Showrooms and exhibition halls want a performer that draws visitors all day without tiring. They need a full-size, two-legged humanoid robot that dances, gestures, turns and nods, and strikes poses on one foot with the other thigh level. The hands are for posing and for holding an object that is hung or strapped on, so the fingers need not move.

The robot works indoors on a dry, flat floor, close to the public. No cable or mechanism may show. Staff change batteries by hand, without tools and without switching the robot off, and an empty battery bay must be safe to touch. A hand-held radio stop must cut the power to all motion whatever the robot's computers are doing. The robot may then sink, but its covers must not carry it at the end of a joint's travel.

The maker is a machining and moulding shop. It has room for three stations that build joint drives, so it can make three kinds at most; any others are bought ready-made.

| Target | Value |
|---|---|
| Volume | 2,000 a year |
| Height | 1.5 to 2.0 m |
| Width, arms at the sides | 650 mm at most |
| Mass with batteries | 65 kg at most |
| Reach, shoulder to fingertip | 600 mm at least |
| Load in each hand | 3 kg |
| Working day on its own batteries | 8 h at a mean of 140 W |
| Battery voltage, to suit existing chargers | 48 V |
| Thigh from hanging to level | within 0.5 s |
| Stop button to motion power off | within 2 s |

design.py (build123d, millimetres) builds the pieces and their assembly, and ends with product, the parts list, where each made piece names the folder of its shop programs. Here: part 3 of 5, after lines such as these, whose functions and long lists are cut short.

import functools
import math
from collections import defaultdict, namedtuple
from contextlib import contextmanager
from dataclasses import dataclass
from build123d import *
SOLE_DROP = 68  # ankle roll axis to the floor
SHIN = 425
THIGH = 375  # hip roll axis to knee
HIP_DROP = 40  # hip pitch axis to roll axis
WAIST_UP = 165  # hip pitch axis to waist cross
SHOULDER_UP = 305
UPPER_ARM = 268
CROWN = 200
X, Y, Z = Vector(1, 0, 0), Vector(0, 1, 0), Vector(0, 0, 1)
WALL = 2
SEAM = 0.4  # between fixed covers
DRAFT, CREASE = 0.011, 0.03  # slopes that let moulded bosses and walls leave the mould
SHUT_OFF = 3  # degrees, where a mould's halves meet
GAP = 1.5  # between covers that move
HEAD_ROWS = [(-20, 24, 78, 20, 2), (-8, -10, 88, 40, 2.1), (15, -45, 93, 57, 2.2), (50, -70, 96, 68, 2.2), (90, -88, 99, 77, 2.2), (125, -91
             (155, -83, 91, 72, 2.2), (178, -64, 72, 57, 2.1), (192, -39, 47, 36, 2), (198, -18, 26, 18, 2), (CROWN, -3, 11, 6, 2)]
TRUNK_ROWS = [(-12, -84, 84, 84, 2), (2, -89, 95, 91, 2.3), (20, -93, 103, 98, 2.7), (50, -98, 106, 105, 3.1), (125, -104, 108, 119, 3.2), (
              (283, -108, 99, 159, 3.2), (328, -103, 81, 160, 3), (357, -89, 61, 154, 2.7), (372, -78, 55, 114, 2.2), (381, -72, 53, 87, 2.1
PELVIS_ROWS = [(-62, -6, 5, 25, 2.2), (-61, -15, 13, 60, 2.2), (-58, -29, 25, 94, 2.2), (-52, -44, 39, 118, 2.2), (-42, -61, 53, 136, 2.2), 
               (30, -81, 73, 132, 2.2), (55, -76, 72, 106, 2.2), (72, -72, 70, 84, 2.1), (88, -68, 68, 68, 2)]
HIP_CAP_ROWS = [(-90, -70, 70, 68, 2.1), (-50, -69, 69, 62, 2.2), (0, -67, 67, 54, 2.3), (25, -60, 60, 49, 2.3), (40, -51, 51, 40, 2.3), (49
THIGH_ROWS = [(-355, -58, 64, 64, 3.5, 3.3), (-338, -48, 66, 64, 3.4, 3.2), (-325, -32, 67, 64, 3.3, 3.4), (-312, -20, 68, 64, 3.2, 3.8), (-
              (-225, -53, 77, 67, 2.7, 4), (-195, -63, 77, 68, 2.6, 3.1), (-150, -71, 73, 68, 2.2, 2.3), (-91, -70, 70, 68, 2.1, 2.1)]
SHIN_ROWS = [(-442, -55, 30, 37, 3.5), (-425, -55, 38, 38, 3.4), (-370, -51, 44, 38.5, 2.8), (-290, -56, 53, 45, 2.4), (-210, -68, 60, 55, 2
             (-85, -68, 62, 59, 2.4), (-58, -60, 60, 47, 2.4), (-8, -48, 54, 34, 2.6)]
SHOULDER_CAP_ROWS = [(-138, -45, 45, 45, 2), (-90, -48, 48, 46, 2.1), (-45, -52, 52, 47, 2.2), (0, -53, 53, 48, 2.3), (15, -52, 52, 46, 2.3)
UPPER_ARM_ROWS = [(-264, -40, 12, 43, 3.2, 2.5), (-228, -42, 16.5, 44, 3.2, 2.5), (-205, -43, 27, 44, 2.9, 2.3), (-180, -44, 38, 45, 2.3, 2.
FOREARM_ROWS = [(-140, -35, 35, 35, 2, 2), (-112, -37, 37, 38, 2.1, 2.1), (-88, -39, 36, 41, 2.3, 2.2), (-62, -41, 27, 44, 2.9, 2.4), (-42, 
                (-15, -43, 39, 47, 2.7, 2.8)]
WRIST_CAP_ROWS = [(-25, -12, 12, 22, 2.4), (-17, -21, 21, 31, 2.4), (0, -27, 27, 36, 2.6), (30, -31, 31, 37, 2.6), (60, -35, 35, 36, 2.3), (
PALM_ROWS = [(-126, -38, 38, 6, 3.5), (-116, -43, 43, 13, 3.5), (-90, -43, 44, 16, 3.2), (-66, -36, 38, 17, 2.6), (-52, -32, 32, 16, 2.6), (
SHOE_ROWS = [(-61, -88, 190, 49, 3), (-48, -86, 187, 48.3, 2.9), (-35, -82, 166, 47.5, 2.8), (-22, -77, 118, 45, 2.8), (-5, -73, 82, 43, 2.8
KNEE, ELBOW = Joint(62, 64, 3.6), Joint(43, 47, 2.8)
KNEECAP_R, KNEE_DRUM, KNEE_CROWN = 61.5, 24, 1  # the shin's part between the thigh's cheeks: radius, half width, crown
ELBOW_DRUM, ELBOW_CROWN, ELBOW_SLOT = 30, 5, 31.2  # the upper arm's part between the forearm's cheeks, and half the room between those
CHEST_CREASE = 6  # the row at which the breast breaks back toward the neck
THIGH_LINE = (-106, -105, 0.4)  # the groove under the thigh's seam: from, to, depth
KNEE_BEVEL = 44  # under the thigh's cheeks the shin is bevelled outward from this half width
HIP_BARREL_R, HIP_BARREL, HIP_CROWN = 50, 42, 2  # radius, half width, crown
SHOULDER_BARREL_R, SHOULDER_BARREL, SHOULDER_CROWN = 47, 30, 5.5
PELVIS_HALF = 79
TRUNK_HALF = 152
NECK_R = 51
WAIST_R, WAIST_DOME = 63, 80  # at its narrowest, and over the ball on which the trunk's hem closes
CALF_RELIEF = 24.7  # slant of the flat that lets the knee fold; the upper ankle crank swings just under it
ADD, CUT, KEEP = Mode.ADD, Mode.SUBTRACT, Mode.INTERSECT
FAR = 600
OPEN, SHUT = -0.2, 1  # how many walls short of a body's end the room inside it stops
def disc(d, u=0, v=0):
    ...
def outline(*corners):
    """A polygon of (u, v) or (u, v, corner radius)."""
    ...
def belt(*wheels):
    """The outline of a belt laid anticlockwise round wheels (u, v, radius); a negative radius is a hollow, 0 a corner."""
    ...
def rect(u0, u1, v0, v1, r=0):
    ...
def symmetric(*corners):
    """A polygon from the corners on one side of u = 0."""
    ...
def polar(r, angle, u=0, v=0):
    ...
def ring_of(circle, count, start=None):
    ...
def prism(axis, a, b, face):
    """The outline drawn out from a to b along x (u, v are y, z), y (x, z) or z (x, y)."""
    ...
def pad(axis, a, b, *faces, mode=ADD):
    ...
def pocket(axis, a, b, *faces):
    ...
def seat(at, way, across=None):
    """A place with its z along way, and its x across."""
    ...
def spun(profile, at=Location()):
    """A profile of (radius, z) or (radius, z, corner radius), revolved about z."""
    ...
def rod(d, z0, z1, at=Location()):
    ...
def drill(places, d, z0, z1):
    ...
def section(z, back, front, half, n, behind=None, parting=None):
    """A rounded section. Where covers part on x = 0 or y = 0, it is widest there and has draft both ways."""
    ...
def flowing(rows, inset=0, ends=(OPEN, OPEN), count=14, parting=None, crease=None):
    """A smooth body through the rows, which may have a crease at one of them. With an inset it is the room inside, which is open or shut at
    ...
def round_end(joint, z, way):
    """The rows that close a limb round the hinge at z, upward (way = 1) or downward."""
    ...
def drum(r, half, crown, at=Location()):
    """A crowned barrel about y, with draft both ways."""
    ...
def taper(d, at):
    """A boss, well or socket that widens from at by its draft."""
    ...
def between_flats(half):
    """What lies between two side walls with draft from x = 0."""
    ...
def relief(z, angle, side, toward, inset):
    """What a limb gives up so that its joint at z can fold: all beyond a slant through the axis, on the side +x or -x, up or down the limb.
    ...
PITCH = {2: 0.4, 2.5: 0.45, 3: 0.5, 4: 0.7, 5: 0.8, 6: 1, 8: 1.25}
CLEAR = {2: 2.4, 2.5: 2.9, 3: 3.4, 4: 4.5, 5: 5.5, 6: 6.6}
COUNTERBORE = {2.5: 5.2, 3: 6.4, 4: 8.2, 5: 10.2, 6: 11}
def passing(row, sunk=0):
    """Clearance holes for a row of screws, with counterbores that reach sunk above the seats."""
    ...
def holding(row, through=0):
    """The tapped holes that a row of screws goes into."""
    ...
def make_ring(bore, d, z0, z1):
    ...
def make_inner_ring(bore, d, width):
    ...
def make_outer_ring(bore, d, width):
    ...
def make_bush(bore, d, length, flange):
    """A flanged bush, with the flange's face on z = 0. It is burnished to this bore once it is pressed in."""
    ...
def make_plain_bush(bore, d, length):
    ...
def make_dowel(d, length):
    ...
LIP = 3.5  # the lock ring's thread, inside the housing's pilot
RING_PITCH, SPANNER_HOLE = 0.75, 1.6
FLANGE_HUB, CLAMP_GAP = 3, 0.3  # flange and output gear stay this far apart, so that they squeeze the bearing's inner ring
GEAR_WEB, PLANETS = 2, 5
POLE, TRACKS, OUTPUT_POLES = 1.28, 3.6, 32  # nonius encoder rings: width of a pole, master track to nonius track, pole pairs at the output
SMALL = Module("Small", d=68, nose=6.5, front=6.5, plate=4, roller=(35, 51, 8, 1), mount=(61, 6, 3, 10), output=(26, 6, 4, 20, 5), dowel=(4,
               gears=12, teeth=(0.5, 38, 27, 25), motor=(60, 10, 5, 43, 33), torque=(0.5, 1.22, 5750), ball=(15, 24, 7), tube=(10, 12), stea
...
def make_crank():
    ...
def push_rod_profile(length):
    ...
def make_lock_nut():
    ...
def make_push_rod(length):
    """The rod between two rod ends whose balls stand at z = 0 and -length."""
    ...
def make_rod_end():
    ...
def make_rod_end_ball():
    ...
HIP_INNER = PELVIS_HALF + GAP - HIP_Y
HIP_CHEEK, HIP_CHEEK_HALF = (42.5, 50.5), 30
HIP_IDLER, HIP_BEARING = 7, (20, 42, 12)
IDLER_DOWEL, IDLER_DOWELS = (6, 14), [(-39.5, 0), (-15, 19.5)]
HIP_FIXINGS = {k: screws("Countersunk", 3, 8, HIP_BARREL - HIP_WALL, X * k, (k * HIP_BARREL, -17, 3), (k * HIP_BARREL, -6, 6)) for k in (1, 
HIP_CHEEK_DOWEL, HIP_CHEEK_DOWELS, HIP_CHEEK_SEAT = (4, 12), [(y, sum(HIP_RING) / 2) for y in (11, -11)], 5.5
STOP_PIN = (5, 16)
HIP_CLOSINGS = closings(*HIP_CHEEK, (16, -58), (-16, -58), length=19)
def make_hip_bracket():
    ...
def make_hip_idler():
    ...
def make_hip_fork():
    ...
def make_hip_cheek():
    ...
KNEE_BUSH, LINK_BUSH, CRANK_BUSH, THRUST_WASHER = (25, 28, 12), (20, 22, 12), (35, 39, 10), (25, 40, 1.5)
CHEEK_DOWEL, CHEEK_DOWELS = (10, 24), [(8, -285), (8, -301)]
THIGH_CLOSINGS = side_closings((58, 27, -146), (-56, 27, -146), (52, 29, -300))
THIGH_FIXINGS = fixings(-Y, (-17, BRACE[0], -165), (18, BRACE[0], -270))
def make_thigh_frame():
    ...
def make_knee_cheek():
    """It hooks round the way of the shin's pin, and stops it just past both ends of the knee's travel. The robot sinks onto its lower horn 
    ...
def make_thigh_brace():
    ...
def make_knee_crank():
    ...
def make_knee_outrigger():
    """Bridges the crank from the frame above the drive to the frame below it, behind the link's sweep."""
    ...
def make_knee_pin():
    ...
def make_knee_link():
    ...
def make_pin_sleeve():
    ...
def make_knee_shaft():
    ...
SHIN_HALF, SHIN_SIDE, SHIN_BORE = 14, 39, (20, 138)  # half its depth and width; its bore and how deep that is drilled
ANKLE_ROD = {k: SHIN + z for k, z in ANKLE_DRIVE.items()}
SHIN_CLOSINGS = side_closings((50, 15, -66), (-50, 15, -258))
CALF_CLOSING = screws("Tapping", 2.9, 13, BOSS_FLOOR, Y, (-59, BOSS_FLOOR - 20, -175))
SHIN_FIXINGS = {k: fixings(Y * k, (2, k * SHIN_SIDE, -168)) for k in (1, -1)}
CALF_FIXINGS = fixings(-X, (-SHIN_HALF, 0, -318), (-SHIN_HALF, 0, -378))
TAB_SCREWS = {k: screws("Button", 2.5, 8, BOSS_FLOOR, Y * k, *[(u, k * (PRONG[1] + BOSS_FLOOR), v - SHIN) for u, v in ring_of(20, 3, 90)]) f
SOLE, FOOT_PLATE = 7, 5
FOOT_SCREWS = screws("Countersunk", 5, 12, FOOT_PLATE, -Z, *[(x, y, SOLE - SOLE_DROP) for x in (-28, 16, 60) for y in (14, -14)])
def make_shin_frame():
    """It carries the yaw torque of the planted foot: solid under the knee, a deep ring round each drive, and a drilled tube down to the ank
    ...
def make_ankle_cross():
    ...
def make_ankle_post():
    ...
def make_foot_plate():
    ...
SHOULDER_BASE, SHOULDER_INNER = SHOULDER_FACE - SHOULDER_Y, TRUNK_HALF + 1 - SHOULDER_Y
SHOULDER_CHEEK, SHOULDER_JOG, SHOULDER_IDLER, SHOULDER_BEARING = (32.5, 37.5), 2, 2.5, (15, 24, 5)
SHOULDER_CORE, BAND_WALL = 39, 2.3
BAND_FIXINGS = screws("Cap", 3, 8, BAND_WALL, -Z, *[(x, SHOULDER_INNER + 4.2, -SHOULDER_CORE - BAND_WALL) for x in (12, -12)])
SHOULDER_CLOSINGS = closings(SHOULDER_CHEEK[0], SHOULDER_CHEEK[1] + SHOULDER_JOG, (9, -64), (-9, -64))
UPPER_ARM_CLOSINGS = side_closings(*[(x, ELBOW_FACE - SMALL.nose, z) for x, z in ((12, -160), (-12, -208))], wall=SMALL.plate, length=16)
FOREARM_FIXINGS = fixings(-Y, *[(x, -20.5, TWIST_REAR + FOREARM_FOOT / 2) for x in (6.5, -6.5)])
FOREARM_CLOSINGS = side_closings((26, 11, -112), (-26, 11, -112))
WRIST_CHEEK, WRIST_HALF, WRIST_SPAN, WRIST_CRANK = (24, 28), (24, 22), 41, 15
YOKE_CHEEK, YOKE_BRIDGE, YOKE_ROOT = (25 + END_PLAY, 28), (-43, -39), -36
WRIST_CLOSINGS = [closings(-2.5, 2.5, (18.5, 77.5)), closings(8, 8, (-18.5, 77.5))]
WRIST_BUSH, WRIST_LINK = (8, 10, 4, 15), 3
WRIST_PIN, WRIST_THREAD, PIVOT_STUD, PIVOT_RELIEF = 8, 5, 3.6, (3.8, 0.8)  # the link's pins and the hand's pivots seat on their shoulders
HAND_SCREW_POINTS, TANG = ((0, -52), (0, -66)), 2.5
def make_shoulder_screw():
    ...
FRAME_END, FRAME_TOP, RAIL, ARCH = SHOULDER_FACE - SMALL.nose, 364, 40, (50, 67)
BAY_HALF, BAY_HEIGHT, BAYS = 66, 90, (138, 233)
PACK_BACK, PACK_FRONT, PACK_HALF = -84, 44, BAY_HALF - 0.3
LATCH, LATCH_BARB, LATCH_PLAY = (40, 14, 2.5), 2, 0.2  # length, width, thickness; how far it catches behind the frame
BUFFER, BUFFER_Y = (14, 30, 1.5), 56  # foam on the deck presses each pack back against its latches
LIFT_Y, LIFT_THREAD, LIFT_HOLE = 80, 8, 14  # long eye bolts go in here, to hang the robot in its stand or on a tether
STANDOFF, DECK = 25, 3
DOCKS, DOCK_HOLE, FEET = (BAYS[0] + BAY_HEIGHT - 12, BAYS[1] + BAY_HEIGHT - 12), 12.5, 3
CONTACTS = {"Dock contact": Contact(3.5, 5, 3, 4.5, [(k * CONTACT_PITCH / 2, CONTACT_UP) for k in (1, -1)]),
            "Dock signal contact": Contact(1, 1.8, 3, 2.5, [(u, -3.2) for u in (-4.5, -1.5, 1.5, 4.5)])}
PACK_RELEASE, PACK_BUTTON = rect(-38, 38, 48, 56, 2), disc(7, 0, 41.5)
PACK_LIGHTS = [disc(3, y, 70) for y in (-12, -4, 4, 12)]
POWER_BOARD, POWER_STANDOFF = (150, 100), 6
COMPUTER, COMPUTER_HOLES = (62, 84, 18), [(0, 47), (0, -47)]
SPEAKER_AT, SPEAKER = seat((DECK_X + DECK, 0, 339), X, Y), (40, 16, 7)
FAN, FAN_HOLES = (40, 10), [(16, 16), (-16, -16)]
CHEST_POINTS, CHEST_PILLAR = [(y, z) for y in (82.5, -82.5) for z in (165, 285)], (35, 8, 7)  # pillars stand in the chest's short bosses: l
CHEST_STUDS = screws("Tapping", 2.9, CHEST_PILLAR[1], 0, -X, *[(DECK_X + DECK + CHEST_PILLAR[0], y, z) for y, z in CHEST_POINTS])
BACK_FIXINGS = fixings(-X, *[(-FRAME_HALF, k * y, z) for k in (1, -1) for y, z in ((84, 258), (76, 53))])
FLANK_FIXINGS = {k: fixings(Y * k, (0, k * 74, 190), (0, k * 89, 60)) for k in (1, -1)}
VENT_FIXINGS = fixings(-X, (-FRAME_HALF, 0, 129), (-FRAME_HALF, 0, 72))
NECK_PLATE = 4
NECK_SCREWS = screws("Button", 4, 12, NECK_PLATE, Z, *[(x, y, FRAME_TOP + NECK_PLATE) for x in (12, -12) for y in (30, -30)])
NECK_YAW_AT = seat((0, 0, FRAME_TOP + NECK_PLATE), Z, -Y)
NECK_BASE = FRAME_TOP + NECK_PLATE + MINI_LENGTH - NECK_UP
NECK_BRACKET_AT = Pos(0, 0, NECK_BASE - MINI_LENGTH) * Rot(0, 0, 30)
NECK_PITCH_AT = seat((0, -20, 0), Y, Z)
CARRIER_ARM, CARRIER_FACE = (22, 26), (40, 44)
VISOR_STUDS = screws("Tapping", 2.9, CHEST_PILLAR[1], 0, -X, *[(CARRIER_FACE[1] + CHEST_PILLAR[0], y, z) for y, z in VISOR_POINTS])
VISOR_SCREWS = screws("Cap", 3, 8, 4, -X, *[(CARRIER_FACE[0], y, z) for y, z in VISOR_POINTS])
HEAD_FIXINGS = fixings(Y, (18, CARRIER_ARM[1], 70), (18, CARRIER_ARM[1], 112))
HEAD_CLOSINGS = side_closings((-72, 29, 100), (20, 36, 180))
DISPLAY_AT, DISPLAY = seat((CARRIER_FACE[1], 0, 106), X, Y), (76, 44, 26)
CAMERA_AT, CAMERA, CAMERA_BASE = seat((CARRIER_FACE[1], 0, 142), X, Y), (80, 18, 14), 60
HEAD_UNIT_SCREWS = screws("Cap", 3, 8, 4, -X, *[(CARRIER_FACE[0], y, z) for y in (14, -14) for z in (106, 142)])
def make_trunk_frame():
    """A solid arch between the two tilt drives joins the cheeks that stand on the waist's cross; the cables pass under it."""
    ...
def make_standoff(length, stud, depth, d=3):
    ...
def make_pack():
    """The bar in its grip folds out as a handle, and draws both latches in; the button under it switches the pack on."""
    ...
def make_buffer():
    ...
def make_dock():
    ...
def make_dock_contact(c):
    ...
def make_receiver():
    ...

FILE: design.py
def make_computer():
    w, h, t = COMPUTER
    with BuildPart() as computer:
        pad("z", 0, t, rect(-w / 2, w / 2, -h / 2, h / 2, 3))
        pad("z", 0, FEET, rect(-6, 6, -h / 2 - 10, h / 2 + 10, 3))
        pocket("z", t - 6, t, *[rect(u - 1.2, u + 1.2, -h, h) for u in (-26, -21, -10, -5, 0, 5, 10, 21, 26)])
        pocket("z", 0, FEET, *[disc(CLEAR[3], *point) for point in COMPUTER_HOLES])
        pocket("z", t - 7, t, *[disc(3, *point) for point in FAN_HOLES])
    return computer.part


def make_fan():
    size, thick = FAN
    with BuildPart() as fan:
        pad("z", 0, thick, rect(-size / 2, size / 2, -size / 2, size / 2, 3))
        pocket("z", 0, thick, *[outline(polar(10, a), polar(19, a + 12), polar(19, a + 48), polar(10, a + 30)) for a in range(0, 360, 60)])
        pocket("z", 0, thick, *[disc(CLEAR[3], u, v) for u in (16, -16) for v in (16, -16)])
    return fan.part


def make_speaker():
    w, h, t = SPEAKER
    with BuildPart() as speaker:
        pad("z", 0, t, rect(-w / 2, w / 2, -h / 2, h / 2, 3))
        pocket("z", t - 1.5, t, rect(2 - w / 2, w / 2 - 2, 2 - h / 2, h / 2 - 2, 5))
    return speaker.part


def make_neck_plate():
    with BuildPart() as plate:
        pad("z", FRAME_TOP, FRAME_TOP + NECK_PLATE, rect(-22, 22, -36, 36, 8))
        pocket("z", FRAME_TOP, FRAME_TOP + NECK_PLATE, rect(-18, 6, -6.5, 6.5, 3))
        passing(mini_rear_screws(NECK_YAW_AT))
        passing(NECK_SCREWS)
    return plate.part


def make_neck_bracket():
    wall = NECK_PITCH_AT.position.Y
    with BuildPart() as bracket:
        pad("y", wall - 4, wall, belt((0, 0, 21), (-15, NECK_BASE + 4, 0), (-15, NECK_BASE, 0), (15, NECK_BASE, 0), (15, NECK_BASE + 4, 0)))
        pad("z", NECK_BASE, NECK_BASE + 4, belt((0, 0, 15), (-15, wall, 0), (15, wall, 0)))
        pocket("y", wall - 4, wall, rect(-18, 6, -6.5, 6.5, 3), disc(CLEAR[3], -12, -20.5))  # for the plug, and for the camera cable's tie
        pocket("z", NECK_BASE, NECK_BASE + 4, disc(10))
        passing(mini_output_screws(NECK_BRACKET_AT))
        passing(mini_rear_screws(NECK_PITCH_AT))
    return bracket.part


def make_head_carrier():
    with BuildPart() as carrier:
        pad("y", *CARRIER_ARM, belt((0, 0, 14), (28, 48, -16), (CARRIER_FACE[1], 64, 0), (CARRIER_FACE[1], 152, 0), (CARRIER_FACE[0] - 14, 152, 0), (16, 70, 20)))
        pad("x", *CARRIER_FACE, rect(-CARRIER_ARM[0], CARRIER_ARM[0], 64, 152))
        pocket("y", *CARRIER_ARM, disc(21, 21, 91), disc(10))
        passing(mini_output_screws(NECK_PITCH_AT))
        passing(HEAD_UNIT_SCREWS)
        closing_holes(VISOR_SCREWS)
        holding(HEAD_FIXINGS, through=4)
    return carrier.part


def make_head_unit(size, lenses=()):
    """The face's dot display, or the camera pair with its microphones."""
    with BuildPart() as unit:
        pad("z", 0, size[2], rect(-size[0] / 2, size[0] / 2, -size[1] / 2, size[1] / 2, 6))
        for u in lenses:
            pad("z", size[2], size[2] + 6, disc(12, u, 0))
        pocket("z", 0, 6, disc(3, 14, 0), disc(3, -14, 0))
    return unit.part


# ---------------------------------------------------------------- covers
# Each limb's form is its outer body, or with an inset the room inside it. The covers are cut from the one less the other.
EVERYWHERE = rect(-FAR, FAR, -FAR, FAR)
PILOT = 2.3  # for tapping screws


@functools.cache
def hollow(form, wall=WALL):
    return form(0) - form(wall)


def keep_half(k, axis="x"):
    pad(axis, k * SEAM / 2, k * FAR, EVERYWHERE, mode=KEEP)


def grown(face, by):
    return Face(face.outer_wire().offset_2d(by, kind=Kind.INTERSECTION)) if by else face


def columns(form, places, d):
    """Bosses that stand on these places and end inside the wall."""
    add([solid for place in places for solid in (form(WALL / 2) & taper(d, place)).solids()])


def screw_bosses(form, *rows):
    """Bosses with the screws' heads sunk in them."""
    for row in rows:
        size = row.d if row.d in CLEAR else 3
        columns(form, [place * Pos(0, 0, -BOSS_FLOOR) for place in row.places], COUNTERBORE[size] + 2.6)
        add([taper(COUNTERBORE[size], place) for place in row.places], mode=CUT)
        drill(row.places, CLEAR[size], 0, -BOSS_FLOOR)


def pilot_bosses(form, *rows):
    """Bosses that the closing screws cut their threads in, cored down to the wall."""
    mouths = [place * Pos(0, 0, -row.grip) * Rot(180, 0, 0) for row in rows for place in row.places]
    columns(form, mouths, 5.6)
    pin = [(0, 0), (PILOT / 2 + 0.08, 0), (PILOT / 2 + 0.08 - 60 * DRAFT, 60), (0, 60)]
    add([solid for mouth in mouths for solid in (form(WALL) & spun(pin, mouth)).solids()], mode=CUT)


def half_cover(shell, form, k, closing, fixing=(), axis="x"):
    """The front or left half (k = 1) of a limb's shell, or its other half, with the bosses."""
    with BuildPart() as cover:
        add(shell)
        keep_half(k, axis)
        if k > 0:
            pilot_bosses(form, *closing)
        else:
            screw_bosses(form, *closing, *fixing)
    return cover.part


@functools.cache
def head_form(inset):
    rows = [(z + inset * (2 * (CROWN - z) / (CROWN - HEAD_ROWS[0][0]) - 1), back + inset, front - inset, half - inset, n) for z, back, front, half, n in HEAD_ROWS]
    return flowing(rows, count=20)


VISOR = outline((58, -30), (120, -30), (120, 184), (52, 180, 20), (28, 130, 60), (28, 44, 60))
EAR = outline((8, 48, 8), (10, 122, 22), (-48, 142, 26), (-62, 90, 30))
CHIN = outline((40, -15.5), (88, -17.9), (88, -40), (40, -40))  # open underneath
JAW_LINE = outline((-100, 49), (-42, 38, 80), (5, 21, 60), (62, -30), (-100, -30))
EAR_LIGHT = belt((-8, 76, 3.5), (-18, 108, 3.5))
EAR_LAMP = (65, 68)  # the LED bar behind it


def neck_opening():
    """Round the neck's ball, and drawn forward so that the chin clears the neck in a nod."""
    r = NECK_R + GAP
    return spun([(0, -100), (r, -100), (r, r, r - 0.5), (0, r)], Rot(0, -30, 0))


@functools.cache
def head_shell():
    return hollow(head_form) - neck_opening()


def make_visor():
    with BuildPart() as visor:
        add(head_shell())
        pad("y", -FAR, FAR, VISOR, mode=KEEP)
        pocket("y", -FAR, FAR, CHIN)
        pilot_bosses(head_form, VISOR_STUDS)
    return visor.part


def make_light_baffle():
    """Black foam on top of the display keeps its light from the cameras."""
    top = DISPLAY_AT.position.Z + DISPLAY[1] / 2
    with BuildPart() as baffle:
        pad("z", top, top + 3, outline((CARRIER_FACE[1], -50), (76, -50, 4), (91, -30, 45), (98, 0, 45), (91, 30, 45), (76, 50, 4), (CARRIER_FACE[1], 50)))
    return baffle.part


def make_head_cover(k):
    with BuildPart() as cover:
        add(head_shell())
        keep_half(k, "y")
        pocket("y", -FAR, FAR, grown(VISOR, SEAM))
        add(prism("y", -100, 100, JAW_LINE).rotate(Axis.X, k * SHUT_OFF), mode=CUT)
        add(prism("y", 0, k * 100, EAR) - head_form(0.6), mode=CUT)
        pocket("y", -FAR, FAR, grown(EAR_LIGHT, 0.05))
        if k > 0:
            pilot_bosses(head_form, HEAD_CLOSINGS)
        screw_bosses(head_form, HEAD_FIXINGS if k > 0 else HEAD_CLOSINGS)
    return cover.part


def make_ear_light():
    with BuildPart() as light:
        pad("y", 0, FAR, EAR_LIGHT)
        add(head_form(0), mode=KEEP)
        pocket("y", 0, EAR_LAMP[1], EVERYWHERE)
    return light.part


def make_ear_lamp():
    with BuildPart() as lamp:
        pad("y", *EAR_LAMP, EAR_LIGHT)
    return lamp.part


NECK_ROWS = [TRUNK_ROWS[-1], (403, -62, 48, 59, 2), (417, -57, 46, 53.5, 2), (440, -53, 45, 50, 2), (462, -53, 43, 51, 2), (483, -57, 40, 53.5, 2), (494, -53, 36, 51, 2), (506, -39, 26, 39, 2)]
NECK_TOP = outline((-75, 515), (0, 484, 60), (70, 458), (70, 560), (-75, 560))  # it ends inside the head
NECK_LIP = [(384, -67, 49, 74, 2), (390, -64, 48, 65, 2), (397, -62, 47, 60, 2)]  # under the yoke's rim
NECK_ROOM = [(383, -65, 47, 72, 2), (390, -62, 46, 62, 2), (397, -60, 45, 57, 2), *[(z, back + 2.5, front - 2.5, half - 2.5, n) for z, back, front, half, n in NECK_ROWS[2:-1]],
             (507, -34, 22, 34, 2)]


def neck_form(rows, count=20):
    """Widest on x = 0, like the yoke that it carries on."""
    return flowing([(*row, row[-1]) for row in rows], count=count)


def make_neck_sleeve():
    """A soft sleeve that sweeps from the shoulders up into the skull. The yoke's halves close over its lip."""
    with BuildPart() as neck:
        add(neck_form(NECK_ROWS))
        add(neck_form(NECK_LIP, 6))
        add(neck_form(NECK_ROOM), mode=CUT)
        pocket("y", -FAR, FAR, NECK_TOP)
    return neck.part


@functools.cache
def trunk_form(inset):
    with BuildPart() as form:
        add(flowing(TRUNK_ROWS, inset, count=18, parting="x", crease=CHEST_CREASE))
        pad("z", -FAR, FAR, between_flats(TRUNK_HALF - inset), mode=KEEP)  # flats under the shoulders
    return form.part


CHEST_FRONT = symmetric((1, -3.5), (40, -3, 20), (110, 30), (170, 30), (170, 232), (120, 250, 10), (116, 344, 10), (60, 364, 6), (38, 336, 6))
CHEST_SIDE = outline((34, -40), (150, -40), (150, 400), (34, 400))
BACK_FRONT = symmetric((1, 14), (170, 16), (170, 232), (124, 256, 30), (112, 340, 30), (84, 372, 6), (20, 374))
BACK_SIDE = outline((-30, -40), (-30, 400), (-150, 400), (-150, -40))
PANEL_HALF, VENT_TOP, SHOULDER_HOLE, FLANK_TOP, BACK_WALL = BAY_HALF + LATCH_BARB, BAYS[0] - 2.5, 54, 238, 2.6
VENT_FOOT, VENT_BEND = 42, 110  # half the strip's width at the waist, and the height from which it narrows
BACK_GRILLE = (PANEL_HALF + 8, PANEL_HALF + 24, 2.5, range(175, 250, 5))  # a strip of slots on each side of the packs


def white_zone(k):
    """What the chest (k = 1) or the back takes of the trunk's shell."""
    front, side = (CHEST_FRONT, CHEST_SIDE) if k > 0 else (BACK_FRONT, BACK_SIDE)
    ends = [scale(front, 1 + 1.2 * DRAFT * x / 100, about=(0, 180, 0), mode=Mode.PRIVATE).wire().moved(Plane.YZ.offset(k * x).location) for x in (0, 140)]
    return Solid.make_loft(ends, ruled=True) & prism("y", -FAR, FAR, side)


def below(z):
    """What lies under a rim with draft from x = 0."""
    return prism("y", -FAR, FAR, between_flats(300).moved(Pos(0, z - 300.1)))

def panel_outline(low, high, play=0):
    """The dark strip down the back. Under the packs it narrows toward the waist."""
    return symmetric((VENT_FOOT + play + (PANEL_HALF - VENT_FOOT) * low / VENT_BEND, low, 6), (PANEL_HALF + play, VENT_BEND, 120), (PANEL_HALF + play, high, 6))


def make_chest_cover():
    with BuildPart() as cover:
        add(hollow(trunk_form))
        add(white_zone(1), mode=KEEP)
        pilot_bosses(trunk_form, CHEST_STUDS)
    return cover.part


def make_back_cover():
    with BuildPart() as cover:
        add(hollow(trunk_form, BACK_WALL))
        add(white_zone(-1), mode=KEEP)
        pocket("x", -FAR, 0, panel_outline(0, BAYS[1] + BAY_HEIGHT + 2.5, SEAM))
        inner, outer, slot, heights = BACK_GRILLE
        pocket("x", -FAR, 0, *[rect(k * inner, k * outer, z, z + slot, 1) for z in heights for k in (1, -1)])
        screw_bosses(trunk_form, BACK_FIXINGS)
    return cover.part


def yoke_holes():
    """For the shoulders' drives, and over the lifting threads."""
    lifting = [prism("z", FRAME_TOP, TRUNK_ROWS[-1][0], disc(LIFT_HOLE, 0, y)) for y in (LIFT_Y, -LIFT_Y)]
    return [prism("y", -TRUNK_HALF - 3, TRUNK_HALF + 3, disc(SHOULDER_HOLE, 0, SHOULDER_UP)), *lifting]


def make_yoke(k):
    """The front or rear half of the black yoke over the shoulders."""
    with BuildPart() as yoke:
        add(hollow(trunk_form))
        keep_half(k)
        add(below(TRUNK_ROWS[-1][0]), mode=KEEP)
        pocket("z", -FAR, FLANK_TOP + SEAM, EVERYWHERE)
        add(white_zone(k).moved(Pos(0, 0, SEAM)), mode=CUT)
        add(yoke_holes(), mode=CUT)
        pocket("x", 0, FAR, rect(-24, 24, 340, 344, 1.9))  # the speaker's slot
    return yoke.part


def make_flank():
    """The black left side with its half of the hem."""
    hem = TRUNK_ROWS[0][0]
    with BuildPart() as flank:
        add(hollow(trunk_form, BACK_WALL))
        pad("x", -FAR, FAR, outline((SEAM / 2, hem + 0.1), (200, hem + 2.3), (200, FLANK_TOP), (SEAM / 2, FLANK_TOP)), mode=KEEP)
        add([white_zone(1), white_zone(-1)], mode=CUT)
        screw_bosses(trunk_form, FLANK_FIXINGS[1])
    return flank.part


GRIP = (36, 58, 44)  # the floor of a pack's grip: from, to, half width
PACK_FACES = {"Lower pack face": BAYS[0], "Upper pack face": BAYS[1]}


def pack_face_form(bay, inset):
    """Its grip is steep at the top and the sides, and runs out below."""
    (low, high, half), floor = GRIP, PACK_BACK - WALL + inset
    grip = Solid.make_loft([rect(-half - inset - wider, half + inset + wider, bay + low - 0.6 * inset - lower, bay + high + inset + wider, 3 + inset).outer_wire().moved(Plane.YZ.offset(x).location)
                            for x, wider, lower in ((floor, 0, 0), (floor - 40, 2, 26))], ruled=True)
    return trunk_form(inset) - grip.fillet(1 + inset, grip.faces().sort_by(Axis.X)[-1].edges())


def make_pack_face(bay):
    with BuildPart() as face:
        pad("x", -FAR, -60, rect(-PANEL_HALF, PANEL_HALF, bay - 2, bay + BAY_HEIGHT + 2, 6))
        add(pack_face_form(bay, 0), mode=KEEP)
        add(pack_face_form(bay, WALL), mode=CUT)
        pocket("x", -FAR, 0, *[grown(button, 0.5).moved(Pos(0, bay)) for button in (PACK_RELEASE, PACK_BUTTON)])
        pocket("x", -FAR, 0, *[light.moved(Pos(0, bay)) for light in PACK_LIGHTS])  # the pack's charge lights show here
    return face.part


# The two air scoops under the packs are dishes, deepest at the top: the rows of what each takes out of the back, and its mouth
SCOOPS = [([(78, -130, -104, 34, 3), (86, -136, -93, 46, 3.2), (100, -138, -86, 55, 3.4), (112, -138, -83, 59, 3.6), (118, -135, -87, 58, 3.6), (120, -126, -97, 52, 3.6), (121, -118, -106, 44, 3.6)],
           rect(-34, 34, 108, 114, 2.9)),
          ([(19, -124, -97, 22, 2.6), (27, -130, -87, 33, 2.8), (42, -132, -82, 42, 3), (55, -132, -80, 46, 3.2), (61, -129, -84, 45, 3.2), (63, -121, -93, 39, 3.2), (64, -113, -102, 32, 3.2)],
           rect(-25, 25, 51, 57, 2.9))]


@functools.cache
def vent_form(inset):
    return trunk_form(inset) - [flowing(rows, -inset, (SHUT, 0), 16) for rows, _ in SCOOPS]


def make_vent_panel():
    with BuildPart() as panel:
        pad("x", -FAR, -60, panel_outline(14 + SEAM, VENT_TOP))
        add(vent_form(0), mode=KEEP)
        add(vent_form(WALL), mode=CUT)
        pocket("x", -FAR, 0, *[mouth for _, mouth in SCOOPS])
        screw_bosses(trunk_form, VENT_FIXINGS)
    return panel.part


WAIST_HEM = PELVIS_ROWS[-1][0] + 1 - WAIST_UP
WAIST_TOP = (22, 7)  # before and behind, and at the sides, where the trunk's frame comes down in a roll


@functools.cache
def waist_form(inset):
    """It rises from the pelvis, and swells to a ball about the waist's cross."""
    r, dome, foot = WAIST_R - inset, WAIST_DOME - inset, WAIST_HEM - inset / 5
    start, top = polar(dome, -30), polar(dome, 18 + inset)
    neck = Edge.make_spline([(PELVIS_ROWS[-1][3] - 0.5 - inset, foot), (r, -60), start], [Vector(-0.5, 1), Vector(0, 1), Vector(polar(1, 60))])
    ends = Wire.make_polygon([top, (0, top[1]), (0, foot), neck @ 0], close=False)
    return Solid.revolve(Face(Wire([neck, Edge.make_three_point_arc(start, (dome, 0), top), *ends.edges()])).moved(Rot(0, 0, -90) * Plane.XZ.location), 360, Axis.Z)


def make_waist_collar():
    high, low = WAIST_TOP
    with BuildPart() as collar:
        add(hollow(waist_form))
        pad("x", -FAR, FAR, outline((SEAM / 2, WAIST_HEM + 0.1), (100, WAIST_HEM + 1.3), (100, low - 2), (42, low, 30), (22, high - 1, 30), (SEAM / 2, high)), mode=KEEP)
        screw_bosses(waist_form, WAIST_FIXINGS[1])
    return collar.part


@functools.cache
def pelvis_form(inset):
    with BuildPart() as form:
        add(flowing(PELVIS_ROWS, inset, (0, OPEN), 30, "x"))
        pad("z", -FAR, FAR, between_flats(PELVIS_HALF - 0.7 * inset), mode=KEEP)  # the hips go on from here
    return form.part


def make_pelvis_cover(k):
    with BuildPart() as cover:
        add(hollow(pelvis_form))
        keep_half(k)
        pocket("y", -FAR, FAR, disc(79))
        screw_bosses(pelvis_form, PELVIS_FIXINGS[k])
    return cover.part


# From the pelvis outward: y, bottom, top, half depth, fullness
HIP_ROWS = [(HIP_INNER - 2, -56, 75, 66, 2.2), (-31, -62, 62, 58, 2.6), (-11, -64, 44, 50, 3.4), (9, -62, 24, 46, 4.4), (23, -58, 9, 44, 5), (34, -52, -4, 40, 5), (41, -50, -15, 34, 4.5)]


def cheek_recess(k, inset):
    """The hollow in a hip's front or back in which the cap's cheek turns."""
    wires = [belt((0, -HIP_DROP, r), (-90, -150, r), (130, 50, r)).wire().moved(Plane.YZ.offset(k * x).location)
             for x, r in ((HIP_BARREL - inset, HIP_BARREL_R + 0.6 * inset), (HIP_BARREL + 30 - inset, HIP_BARREL_R + 14 + 0.6 * inset))]
    return Solid.make_loft(wires, ruled=True)


@functools.cache
def hip_form(inset):
    """The left hip, which takes up the pelvis's outline and flows down into the barrel round the roll drive."""
    with BuildPart() as form:
        add(drum(HIP_BARREL_R - inset, HIP_BARREL + 1 - inset, HIP_CROWN, Pos(0, 0, -HIP_DROP) * Rot(90, 0, 90)))
        fillet(form.faces().filter_by(Axis.X).edges(), 7 - inset)
        add(flowing(HIP_ROWS, inset, (OPEN, SHUT), 10, "y").moved(seat((0, 0, 0), Y, Z)))
        add([cheek_recess(k, inset) for k in (1, -1)], mode=CUT)
    return form.part


def make_hip_cover(k):
    with BuildPart() as cover:
        add(hollow(hip_form))
        pad("z", -FAR, FAR, outline((k * SEAM / 2, HIP_INNER - 0.5), (k * 100, HIP_INNER - 0.5 - 100 * DRAFT), (k * 100, 100), (k * SEAM / 2, 100)), mode=KEEP)
        pocket("y", -FAR, -40, outline((0, -57.5), (38, -55, 5), (38, -30), (-38, -30), (-38, -55, 5)))  # no feather edge where the barrel runs out
        add([rod(BOSS - 2, -HIP_FIXINGS[k].grip, -1, place) for place in HIP_FIXINGS[k].places])
        if k > 0:
            pocket("x", 0, FAR, disc(72, 0, -HIP_DROP), *[disc(8.6, u, v - HIP_DROP) for u, v in ring_of(*MEDIUM.mount[:2])])
        else:
            pocket("x", -FAR, 0, disc(26, 0, -HIP_DROP))
        passing(HIP_FIXINGS[k])
    return cover.part


# A cap's notch on its outer and its inner side: how far its floor lies under the roll axis, by how many degrees it is turned about that, and how much it widens toward the floor
HIP_NOTCHES, SHOULDER_NOTCHES = {1: (HIP_BARREL_R + 1.2, 13, 0), -1: (HIP_BARREL_R + 1.2, 9, 6)}, {1: (28, 0, 0), -1: (58, 0, 0)}
NOTCH_CORNER, CHEEK_PLAY, SHELF = 6, 0.8, 1.2


def cap_notches(half, notches):
    side, cuts = half + CHEEK_PLAY, []
    for k, (floor, turn, wider) in notches.items():
        edge = [(side + wider, 0.5 - floor, NOTCH_CORNER), *([(side + wider, -18, 60), (side, 12, 60)] if wider else []), (side, 100)]
        cuts.append(prism("y", -20 * (k > 0), k * 100, outline((0, -floor - 0.2), *edge, *[(-u, *more) for u, *more in reversed(edge)])).rotate(Axis.X, turn))
    return cuts


@functools.cache
def hip_cap_form(inset):
    return flowing(HIP_CAP_ROWS, inset, parting="x")


def make_hip_cap(half):
    """A half of the left cap. It forks round the barrel, and a shelf closes each notch up to the fork's cheeks."""
    with BuildPart() as shell:
        add(hollow(hip_cap_form) - cap_notches(HIP_BARREL, HIP_NOTCHES))
        for k, (floor, turn, _) in HIP_NOTCHES.items():
            top, slope = -floor - 0.5, 100 * DRAFT
            shelf = outline((0, top), (100, top + slope), (100, top - SHELF - slope), (0, top - SHELF), (-100, top - SHELF - slope), (-100, top + slope))
            add(((prism("y", 0, k * 100, shelf).rotate(Axis.X, turn) & hip_cap_form(WALL / 2)) - prism("z", -FAR, FAR, between_flats(HIP_CHEEK_HALF + CHEEK_PLAY))).solids())
    return half_cover(shell.part, hip_cap_form, half, [HIP_CLOSINGS])


@functools.cache
def thigh_form(inset):
    return flowing(round_end(KNEE, -THIGH, -1) + THIGH_ROWS, inset, (0, OPEN), 40, "y")


def knee_opening():
    return drum(KNEECAP_R + GAP, KNEE_DRUM + 1, KNEE_CROWN, Pos(0, 0, -THIGH) * Rot(0, 90, 0))


def thigh_line():
    low, high, depth = THIGH_LINE
    return prism("z", low, high, rect(-100, 100, -100, 100)) - thigh_form(depth)


@functools.cache
def thigh_shell():
    with BuildPart() as shell:
        add(hollow(thigh_form) - knee_opening() - thigh_line())
        pocket("y", -KNEE_DRUM - 1, KNEE_DRUM + 1, rect(0, 90, -FAR, 17 - THIGH))
    return shell.part


def make_thigh_cover(k):
    return half_cover(thigh_shell(), thigh_form, k, [THIGH_CLOSINGS], [THIGH_FIXINGS], "y")


@functools.cache
def shin_form(inset):
    r, floor, edge = KNEE.r + GAP + inset, KNEE_DRUM - inset, KNEE_BEVEL - 0.4 * inset
    with BuildPart() as form:
        add(flowing(SHIN_ROWS, inset, (OPEN, SHUT), 20, "y"))
        add(relief(0, CALF_RELIEF, -1, -1, inset), mode=CUT)
        for k in (1, -1):
            add(spun([(0, floor), (r, floor), (r + 0.3, edge), (r + 30, edge + 30), (0, edge + 30)], seat((0, 0, 0), Y * k, Z)), mode=CUT)
        add(drum(KNEECAP_R - inset, KNEE_DRUM - inset, KNEE_CROWN, Rot(0, 90, 0)))
    return form.part


CALF_INSERT = outline((-19, -FAR), (-27, -290, 24), (-90, -278), (-90, -FAR))
SHIN_LINE = outline((-3.4, -50), (-3.4, -240, 80), (-24.5, -276), (-25.5, -275.4), (-4.6, -239.7, 78.8), (-4.6, -50))  # the seam down each side of the calf


def shin_line():
    return prism("y", -100, 100, SHIN_LINE) - shin_form(THIGH_LINE[2])


@functools.cache
def shin_shell():
    with BuildPart() as shell:
        add(hollow(shin_form) - shin_line())
        pocket("y", -KNEE_DRUM - 0.5, KNEE_DRUM + 0.5, disc(2 * KNEECAP_R - 10), rect(-SHIN_HALF - 1, SHIN_HALF + 1, -62, 0))
        pocket("y", -FAR, FAR, outline((90, 52 - SHIN), (34, 38 - SHIN, 10), (14, -16 - SHIN, 14), (-22, -16 - SHIN, 10), (-90, 2 - SHIN), (-90, -FAR), (90, -FAR)))
        pocket("x", 0, FAR, rect(-27, 27, -FAR, 56 - SHIN, 10))  # the shoe's tongue passes here
    return shell.part


def make_shin_cover(k):
    with BuildPart() as cover:
        add(half_cover(shin_shell(), shin_form, k, [SHIN_CLOSINGS], axis="y"))
        pocket("y", -FAR, FAR, grown(CALF_INSERT, SEAM))
        screw_bosses(shin_form, SHIN_FIXINGS[k], TAB_SCREWS[k])
        (screw_bosses if k > 0 else pilot_bosses)(shin_form, CALF_CLOSING)
    return cover.part


def make_calf_insert():
    with BuildPart() as insert:
        add(shin_shell())
        pad("y", -FAR, FAR, CALF_INSERT, mode=KEEP)
        screw_bosses(shin_form, CALF_FIXINGS)
    return insert.part


ARCH_WINDOW = outline((-46, -57, 1), (24, -57, 1), (12, -50, 10), (-40, -50, 4))


@functools.cache
def shoe_form(inset):
    return flowing(SHOE_ROWS, inset, count=16)


def make_shoe():
    with BuildPart() as shoe:
        add(shoe_form(0))
        add(shoe_form(1.5), mode=CUT)
        pocket("y", -FAR, FAR, outline((70, 40), (46, 40, 6), (20, -12, 22), (-48, -14, 16), (-60, 12, 5), (-90, 14), (-90, 60), (70, 60)))
        pocket("x", 0, FAR, *[outline((k * 17, 45), (k * 26, 15, 10), (k * 60, 4), (k * 60, 45)) for k in (1, -1)])
    return shoe.part


def shoe_room():
    _, back, front, half, n = SHOE_ROWS[0]
    return Solid.extrude(Face(section(SOLE - SOLE_DROP, back - 0.2, front + 0.2, half + 0.2, n)), Z * 30)


def make_sole():
    """Rubber, with an arch that rises on each side of the shoe."""
    _, back, front, half, n = SHOE_ROWS[0]
    with BuildPart() as sole:
        extrude(Face(section(-SOLE_DROP, back - 2, front + 2, half + 2, n)), 30, dir=Z)
        add(shoe_room(), mode=CUT)
        pocket("y", -FAR, FAR, outline((-FAR, -60), (-62, -60), (-48, -44, 16), (22, -44, 30), (48, -60), (FAR, -60), (FAR, 0), (-FAR, 0)), ARCH_WINDOW)
        drill(FOOT_SCREWS.places, 12, 0, SOLE)  # the shoe comes off with its plate
    return sole.part


@functools.cache
def band_form(inset):
    """Crowned like the cap round it. Its legs spread toward the trunk, and its screws lie in two flutes in the armpit."""
    end, wires = SHOULDER_INNER - 1 - inset, []
    for f in (-1, -0.5, 0, 0.5, 1):
        x = f * (SHOULDER_BARREL + 1 + inset / 5)
        r = SHOULDER_BARREL_R - inset - SHOULDER_CROWN * (x / SHOULDER_BARREL) ** 2
        wires.append(belt((0, 0, r), (end, r - CREASE * end, 0), (end, CREASE * end - r, 0)).wire().moved(Plane.YZ.offset(x).location))
    flute = Solid.make_loft([symmetric((half + 3 + inset, 12), (half + 0.75 * inset, -inset, 1 + inset)).wire().moved(Plane.XZ.offset(run).location) for run, half in ((-10, 4), (90, 5.5))], ruled=True)
    return Solid.make_loft(wires) - [flute.moved(Pos(place.position) * Rot(180 + math.degrees(DRAFT), 0, 0)) for place in BAND_FIXINGS.places]


def make_shoulder_band(drilled=True):
    with BuildPart() as band:
        add(hollow(band_form, BAND_WALL))
        pad("z", -FAR, FAR, symmetric(*[(SHOULDER_BARREL - 0.3 - y * DRAFT, y) for y in (SHOULDER_INNER, 60)]), mode=KEEP)
        if drilled:
            drill(BAND_FIXINGS.places, CLEAR[3], 1, -BAND_WALL - 1)
    return band.part


@functools.cache
def shoulder_cap_form(inset):
    return flowing(SHOULDER_CAP_ROWS, inset, count=20, parting="x")


def make_shoulder_cap(k):
    return half_cover(hollow(shoulder_cap_form) - cap_notches(SHOULDER_BARREL, SHOULDER_NOTCHES), shoulder_cap_form, k, [SHOULDER_CLOSINGS])


@functools.cache
def upper_arm_form(inset):
    with BuildPart() as form:
        add(flowing(UPPER_ARM_ROWS, inset, (SHUT, OPEN), parting="y"))
        half = ELBOW_DRUM + (0.5 if inset == WALL else -inset)  # the drum's sides stay open
        for k in (1, -1):
            add(taper(2 * (ELBOW.r - ELBOW_CROWN + GAP + inset), seat((0, k * half, -UPPER_ARM), Y * k)), mode=CUT)
        add(drum(ELBOW.r - inset, half, ELBOW_CROWN * (half / ELBOW_DRUM) ** 2, Pos(0, 0, -UPPER_ARM) * Rot(0, -90, 0)))
    return form.part


def make_upper_arm_cover(k):
    return half_cover(hollow(upper_arm_form), upper_arm_form, k, [UPPER_ARM_CLOSINGS], axis="y")


@functools.cache
def forearm_form(inset):
    return flowing(FOREARM_ROWS + round_end(ELBOW, 0, 1), inset, (OPEN, 0), 30, "y")


def elbow_opening():
    return drum(ELBOW.r + GAP, ELBOW_SLOT, ELBOW_CROWN, Rot(0, -90, 0))


@functools.cache
def forearm_shell():
    return hollow(forearm_form) - elbow_opening() - prism("y", -ELBOW_SLOT, ELBOW_SLOT, rect(-60, 0, -16, 60))


def make_forearm_cover(k):
    return half_cover(forearm_shell(), forearm_form, k, [FOREARM_CLOSINGS], [FOREARM_FIXINGS], "y")


@functools.cache
def wrist_cap_form(inset):
    return flowing(WRIST_CAP_ROWS, inset, parting="x")


# The block's black shell: how far its front and its rear half reach, the latter over crank and link; its lower edge, wall and corner
WRIST_SHELL, WRIST_SHELL_HEM, WRIST_SHELL_WALL, WRIST_SHELL_EDGE = {1: 30, -1: 36}, 14, 1.2, 5
WRIST_SWEEP = 74


def wrist_opening():
    half = WRIST_CHEEK[0] + 0.5
    return spun([(0, -half - 1), (WRIST_SWEEP, -half - 1, 20), (WRIST_SWEEP, half + 1, 20), (0, half + 1)], seat((0, 0, 0), Y, -Z)) & prism("z", -FAR, FAR, between_flats(half))


@functools.cache
def wrist_shell_form(k, inset):
    ends = []
    for x in (-1 - inset, WRIST_SHELL[k] - inset):
        r = WRIST_HALF[1] + 0.05 + WRIST_SHELL_WALL - inset + (WRIST_HALF[0] - x) * CREASE / 2
        ends.append(belt((0, WRIST_SPAN, r), (-r, -inset, 0), (r, -inset, 0)).wire().moved(Plane.YZ.offset(k * x).location))
    cup = Solid.make_loft(ends, ruled=True)
    return cup.fillet(WRIST_SHELL_EDGE - inset, [edge for edge in cup.edges() if k * edge.center().X > WRIST_HALF[0] and edge.center().Z > 1])


def make_wrist_shell(k):
    with BuildPart() as shell:
        add(wrist_shell_form(k, 0))
        add(wrist_shell_form(k, WRIST_SHELL_WALL), mode=CUT)
        pad("y", -FAR, FAR, outline((k * SEAM / 2, WRIST_SHELL_HEM), (k * 100, WRIST_SHELL_HEM + 100 * DRAFT), (k * 100, 100), (k * SEAM / 2, 100)), mode=KEEP)
        pocket("x", -FAR, FAR, disc(2 * (HAND_CHEEK_R + 1)))
    return shell.part


def make_wrist_cap(k):
    return half_cover((hollow(wrist_cap_form) & below(WRIST_CAP_ROWS[-1][0])) - wrist_opening(), wrist_cap_form, k, WRIST_CLOSINGS)


def finger(*knuckles):
    """A round-tipped finger through (x, y, z, radius)."""
    points, radii = [Vector(k[:3]) for k in knuckles], [k[3] for k in knuckles]
    path, wires = Edge.make_spline(points), []
    for t in (0, 0.25, 0.5, 0.75, 1):
        i = min(int(t * 2), 1)
        wires.append(Wire.make_circle(radii[i] + (radii[i + 1] - radii[i]) * (t * 2 - i), Plane(path @ t, x_dir=Y.cross(path % t), z_dir=path % t)))
    tip = Solid.make_sphere(radii[-1], Plane(path @ 1, x_dir=Y.cross(path % 1), z_dir=path % 1), 0, 90)
    return Solid.make_loft(wires) + tip


FINGERS = [[(30, 1, -100, 9.5), (32, -4, -145, 9.5), (31, -19, -178, 8)], [(10, 1, -100, 9.5), (11, -4, -150, 9.5), (10, -20, -186, 8)],
           [(-10, 1, -100, 9.5), (-10, -4, -147, 9.5), (-10, -20, -181, 8)], [(-30, 1, -100, 9), (-30, -4, -138, 8.5), (-29, -17, -166, 7.5)],
           [(16, -1, -62, 11), (42, -14, -88, 12), (48, -28, -122, 9)]]
HAND_CHEEK, HAND_CHEEK_R = (25, 38), 21
PALM_SEAT, PALM_PLATE = 5.5, (18, -108)  # the plate in the palm: its outer face; half its width, and its end


def make_palm_plate():
    """Bonded into the hand and screwed to the yoke's tang, it bears what the palm carries."""
    half, end = PALM_PLATE
    with BuildPart() as plate:
        pad("z", 0, PALM_SEAT - TANG, rect(-half, half, end, YOKE_BRIDGE[0] - 1, 6))
        pocket("z", 0, PALM_SEAT - TANG, *[disc(CLEAR[3], *point) for point in HAND_SCREW_POINTS])
    return plate.part


def hand_room():
    """For the yoke with its tang, the wrist link and the palm plate."""
    half, end = PALM_PLATE
    return [prism("x", -YOKE_CHEEK[1] - 0.4, YOKE_CHEEK[1] + 0.4, symmetric((7.3, YOKE_BRIDGE[0]), (7.3, YOKE_BRIDGE[1]), (11, -29), (24, -29), (24, 30))),
            prism("x", -34, -HAND_CHEEK[0], rect(-24, 24, -22, 30)),
            prism("y", -TANG, TANG + 0.2, rect(-8.3, 8.3, -73, YOKE_BRIDGE[0])),
            prism("y", -PALM_SEAT, -TANG, symmetric((half, end, 6), (half, YOKE_ROOT)))]


def make_hand():
    """The left hand, of rubber, with fixed fingers; its cheeks cover the yoke."""
    with BuildPart() as hand:
        for k in (1, -1):
            pad("x", k * HAND_CHEEK[0], k * HAND_CHEEK[1], belt((0, 0, HAND_CHEEK_R), (0, -38, 13)))
        fillet(hand.edges().group_by(Axis.X)[0] + hand.edges().group_by(Axis.X)[-1], 3.5)
        add(flowing(PALM_ROWS, count=12))
        for knuckles in FINGERS:
            add(finger(*knuckles))
        add(hand_room(), mode=CUT)
        pocket("y", -FAR, -PALM_SEAT, *[disc(6, *point) for point in HAND_SCREW_POINTS])
    return hand.part


# ---------------------------------------------------------------- the pieces
PIECES, MAKERS = {}, {}
WHITE, BLACK, SLATE, FRAME, BARE = "white paint", "black paint", "#252c36 paint", "black anodised aluminium", "anodised aluminium"
HARD, SOFT, TOUGH, SHELL = "aluminium 7075-T6", "aluminium 6061-T6", "alloy steel 42CrMo4", "PC-ABS"


def made(name, material, finish, make, *sizes, **more):
    PIECES[name] = {"folder": name.lower().replace(" ", "_"), "material": material, "finish": finish, **more}
    MAKERS[name] = (make, *sizes)


def made_pair(name, material, finish, make, *sizes):
    made(f"Left {name}", material, finish, make, *sizes)
    made(f"Right {name}", material, finish, make_mirrored, f"Left {name}")


def bought(name, sold_as, make, *sizes, **more):
    PIECES[name] = {"bought": sold_as, **more}
    MAKERS[name] = (make, *sizes)


@functools.cache
def shape(name):
    make, *sizes = MAKERS[name]
    return make(*sizes)


def make_mirrored(name):
    return mirror(shape(name), Plane.XZ)


def thread(d, start, end, male=False, pitch=None):
    return {"male": male, "d": d, "pitch": pitch or PITCH[d], "from": list(start), "to": list(end)}


def tapped_holes(d, points, z0, z1):
    return [thread(d, (u, v, z0), (u, v, z1)) for u, v in points]


def ball_bearing(name, sold_as, sizes, **more):
    bought(f"{name} inner ring", sold_as, make_inner_ring, *sizes, **more)
    bought(f"{name} outer ring", sold_as, make_outer_ring, *sizes, **more)


def module_pieces(m, stator_grams, rotor_grams):
    n, steel = m.name, {"material": "bearing steel", "finish": "ground steel"}
    ring_thread = (m.thread, (0, 0, LIP - m.front), (0, 0, -m.front))
    made(f"{n} housing", HARD, FRAME, make_housing, m, threads=[thread(*ring_thread, pitch=RING_PITCH)])
    made(f"{n} lock ring", HARD, BARE, make_lock_ring, m, threads=[thread(*ring_thread, True, RING_PITCH)])
    made(f"{n} output flange", TOUGH, "blackened steel", make_flange, m)
    made(f"{n} bearing shield", HARD, "aluminium", make_shield, m)
    made(f"{n} rotor shaft", HARD, "aluminium", make_rotor_shaft, m)
    made(f"{n} cable tube", "stainless steel 304", "stainless steel", make_cable_tube, m)
    made(f"{n} end cover", SOFT, FRAME, make_module_cover, m)
    made(f"{n} driver board", "FR4", "green", make_driver, m)
    motor = f"frameless torque motor {m.motor[0]} x {m.motor[1]}, bore {m.motor[4]}, 48 V, {m.torque[0]} N m, {m.torque[2]} rpm"
    bought(f"{n} stator", motor, make_stator, m, material="laminated silicon steel and copper", finish="copper", grams=stator_grams)
    bought(f"{n} rotor", motor, make_rotor, m, material="steel ring with neodymium magnets", finish="nickel", grams=rotor_grams)
    gears = f"Wolfrom planetary reducer set {m.roller[1]} x {m.gears}, module {m.teeth[0]}, {PLANETS} stepped planets, {m.ratio:.1f} to 1, sun on a hollow shaft with a knurled tail"
    gear_steel = {"material": "case-hardening steel 16MnCr5", "finish": "steel"}
    bought(f"{n} ring gear", gears, make_ring_gear, m, **gear_steel)
    bought(f"{n} sun gear", gears, make_sun, m, **gear_steel)
    bought(f"{n} output gear", gears, make_output_gear, m, **gear_steel, threads=tapped_holes(m.output[2], ring_of(*m.output[:2], 0), -m.nose - FLANGE_HUB, m.z_roller - GEAR_WEB))
    roller = "crossed roller bearing {} x {} x {}, sealed".format(*m.roller[:2], m.roller[2] * m.roller[3]) + ", a matched pair" * (m.roller[3] > 1)
    bought(f"{n} output bearing outer ring", roller, make_roller_outer, m, **steel)
    bought(f"{n} output bearing inner ring", roller, make_roller_inner, m, **steel)
    ball_bearing(f"{n} rotor bearing", "double-row angular contact ball bearing {} x {} x {}, sealed".format(*m.ball), m.ball, **steel)
    ball_bearing(f"{n} tube bearing", "thin-section ball bearing {} x {} x {}, shielded".format(*m.steady), m.steady, **steel)
    for shaft, make, pairs in (("rotor", make_rotor_magnet, m.poles), ("output", make_output_magnet, OUTPUT_POLES)):
        bought(f"{n} {shaft} encoder ring", f"magnetic nonius encoder ring, axial, {pairs} pole pairs of {POLE}", make, m, material="ferrite", finish="dark grey")
    bought(f"{n} gap pad", "self-adhesive thermal gap pad 2.5 thick, 6 W/mK", make_gap_pad, m, material="silicone", finish="grey rubber")


module_pieces(SMALL, 145, 55)
module_pieces(MEDIUM, 275, 100)
module_pieces(LARGE, 560, 210)

MINI = "servo actuator 40 x 42, 48 V, 5 N m, hollow shaft, with 60 to 1 reducer, two encoders and CAN driver"
bought("Miniature actuator case", MINI, make_mini_case, material="aluminium", finish=FRAME, grams=150, threads=tapped_holes(3, MINI_REAR_HOLES, 0, 5.5))
bought("Miniature actuator output", MINI, make_mini_output, material="steel", finish="steel", grams=35, threads=tapped_holes(3, MINI_OUTPUT_HOLES, MINI_LENGTH, MINI_LENGTH - 6.5))
ROD_END = "female rod end M8, bore 8, wide ball, tilts 30 degrees"
bought("Rod end", ROD_END, make_rod_end, material="steel", finish="zinc steel", threads=[thread(ROD_THREAD, (0, 0, -EYE_LENGTH), (0, 0, EYE_THREAD + 2 - EYE_LENGTH))])
bought("Rod end ball", ROD_END, make_rod_end_ball, material="bearing steel", finish="chrome")
bought("Stop pin", "hardened dowel pin {} m6 x {}, steel, ISO 8734".format(*STOP_PIN), make_dowel, *STOP_PIN, material="hardened steel, 60 HRC", finish="ground steel")
bought("Lock nut", f"ISO4035 M{ROD_THREAD}", make_lock_nut)

for d, length in ((3, 6), PELVIS_DOWEL, IDLER_DOWEL, HIP_CHEEK_DOWEL, (8, 40), (8, 55), CHEEK_DOWEL, *[m.dowel[:2] for m in (SMALL, MEDIUM, LARGE)]):
    bought(f"Dowel pin {d}x{length}", f"ISO2338 {d}x{length}", make_dowel, d, length)
LINED = {"material": "mild steel strip with sintered bronze and PTFE lining", "finish": "tin-plated steel"}
for name, sizes in (("Pivot bush", PIVOT_BUSH), ("Waist bush", WAIST_BUSH), ("Wrist bush", WRIST_BUSH)):
    bought(name, "PTFE-lined plain bearing with collar, bore {}, outside {}, length {}, collar {}".format(*sizes), make_bush, *sizes, **LINED)
for name, sizes in (("Knee bush", KNEE_BUSH), ("Link bush", LINK_BUSH), ("Crank bush", CRANK_BUSH)):
    bought(name, "PTFE-lined plain bearing, bore {}, outside {}, length {}".format(*sizes), make_plain_bush, *sizes, **LINED)
bought("Knee thrust washer", "composite thrust washer {} x {} x {}".format(*THRUST_WASHER), make_ring, THRUST_WASHER[0] + 0.2, THRUST_WASHER[1], 0, THRUST_WASHER[2], **LINED)
ball_bearing("Hip idler bearing", "BEARING 6004", HIP_BEARING)
ball_bearing("Shoulder idler bearing", "BEARING 6802", SHOULDER_BEARING)
bought("Wrist link screw", "shoulder screw 8 x 3.4, M5, low head, thread lock", make_shoulder_screw, material="steel", finish="blackened steel", threads=[thread(WRIST_THREAD, (0, 0, 0), (0, 0, -3), True)])
for name, length, stud, depth in (("Deck standoff", STANDOFF, 6, 7), ("Board standoff", POWER_STANDOFF, DECK, 5)):
    bought(name, f"male-female hexagon standoff M3 x {length} + {stud}, brass", make_standoff, length, stud, depth, material="brass", finish="brass",
           threads=[thread(3, (0, 0, 0), (0, 0, -stud), True), thread(3, (0, 0, length), (0, 0, length - depth))])
length, stud, depth = CHEST_PILLAR
bought("Chest pillar", f"hexagon standoff M3 x {length} with a self-tapping stud {CHEST_STUDS.d} x {stud}, brass", make_standoff, *CHEST_PILLAR, CHEST_STUDS.d, material="brass", finish="brass",
       threads=[thread(CHEST_STUDS.d, (0, 0, 0), (0, 0, -stud), True, -1.1), thread(3, (0, 0, length), (0, 0, length - depth))])
bought("Battery pack", "lithium-ion battery pack 48 V 12 Ah 576 Wh 30 A, with protection circuit, fuse, thermistor, CAN, switch and latches, for hot swapping in parallel", make_pack, material="ABS", finish="dark grey plastic", grams=3000)
DOCK = "blind-mate battery socket, touch-proof, 2 poles of 30 A and 4 signal contacts"
bought("Battery dock", DOCK, make_dock, material="PA6", finish="yellow plastic", grams=4)
for name, contact in CONTACTS.items():
    bought(name, DOCK, make_dock_contact, contact, material="brass", finish="gold")
bought("Pack buffer", "self-adhesive foam pad {} x {} x {}".format(*BUFFER), make_buffer, material="foam", finish="black rubber")
bought("Stop receiver", "radio safety stop receiver 48 V 1 W, two channels, with two force-guided relay contacts", make_receiver, material="ABS", finish="yellow plastic", grams=20)
for name, watts in (("Motion computer", 12), ("Vision computer", 25)):
    bought(name, f"embedded computer 48 V {watts} W, with heat sink, CAN ports and radio", make_computer, material="aluminium", finish="aluminium", grams=210, threads=tapped_holes(3, FAN_HOLES, COMPUTER[2], COMPUTER[2] - 7))
bought("Fan", "axial fan 40 x 40 x 10, 12 V 1 W", make_fan, material="PBT-GF30", finish="black plastic", grams=17)
bought("Speaker", "box speaker 40 x 16 x 7, 8 ohm 2 W", make_speaker, material="ABS", finish="black plastic", grams=9)
bought("Inertial unit", "inertial sensor module with CAN, 48 V", make_inertial_unit, material="aluminium", finish="red anodised aluminium", grams=10)
HEAD_UNIT_THREADS = tapped_holes(3, ((14, 0), (-14, 0)), 0, 6)
bought("Face display", "LED dot display module 48 V 4 W, with CAN and two 5 V outputs", make_head_unit, DISPLAY, material="ABS", finish="blue plastic", grams=70, threads=HEAD_UNIT_THREADS)
bought("Lead bushing", f"open snap bushing for a {DRIVER_HOLE} hole, bore {BUSHING_BORE}", make_bushing, material="PA66", finish="black plastic", flexible=True)
bought("Tie mount", "bonded cable tie base 10 x 10", make_tie_mount, material="PA66", finish="black plastic")
bought("Ear lamp", "LED bar 5 V 0.3 W, with its resistors and leads", make_ear_lamp, material="FR4", finish="white plastic", grams=2)
bought("Camera pair", "stereo camera module with microphones, base 60, 5 V 2 W", make_head_unit, CAMERA, (CAMERA_BASE / 2, -CAMERA_BASE / 2), material="aluminium", finish=FRAME, grams=45, threads=HEAD_UNIT_THREADS)

made("Pelvis side", HARD, BARE, make_pelvis_side)
made("Pelvis bridge", HARD, BARE, make_pelvis_bridge)
made("Pelvis tie", HARD, BARE, make_pelvis_tie)
made("Waist yoke", HARD, FRAME, make_waist_yoke)
made("Waist cross", HARD, BARE, make_waist_cross)
made("Waist pin", "bearing steel 100Cr6", "ground steel", make_waist_pin, CROSS_CHEEK[1])
made("Long waist pin", "bearing steel 100Cr6", "ground steel", make_waist_pin, YOKE_BACK)
made("Crank", HARD, BARE, make_crank)
for name, length in (("Waist rod", WAIST_ROD), ("Long ankle rod", ANKLE_ROD[1]), ("Short ankle rod", ANKLE_ROD[-1])):
    ends = push_rod_profile(length)[0]
    made(name, "stainless steel 303", "stainless steel", make_push_rod, length, threads=[thread(ROD_THREAD, (0, 0, ends[a][1]), (0, 0, ends[b][1]), True) for a, b in ((2, 0), (-3, -1))])
made_pair("hip bracket", HARD, FRAME, make_hip_bracket)
made_pair("hip idler", HARD, FRAME, make_hip_idler)
made("Hip fork", HARD, FRAME, make_hip_fork)
made("Hip cheek", HARD, FRAME, make_hip_cheek)
made("Thigh frame", HARD, BARE, make_thigh_frame)
made("Thigh brace", HARD, BARE, make_thigh_brace)
made("Knee outrigger", TOUGH, "blackened steel", make_knee_outrigger)
made("Knee cheek", TOUGH, "blackened steel", make_knee_cheek)
made("Knee crank", TOUGH, "blackened steel", make_knee_crank)
made("Knee link", TOUGH, "blackened steel", make_knee_link)
made("Knee pin", TOUGH, "blackened steel", make_knee_pin)
made("Pin sleeve", "bearing steel 100Cr6", "ground steel", make_pin_sleeve)
made("Knee shaft", "bearing steel 100Cr6", "ground steel", make_knee_shaft)
made("Shin frame", HARD, FRAME, make_shin_frame)
made("Ankle cross", HARD, FRAME, make_ankle_cross)
made("Ankle post", HARD, FRAME, make_ankle_post)
made("Foot plate", HARD, FRAME, make_foot_plate)
made("Trunk frame", SOFT, BARE, make_trunk_frame)
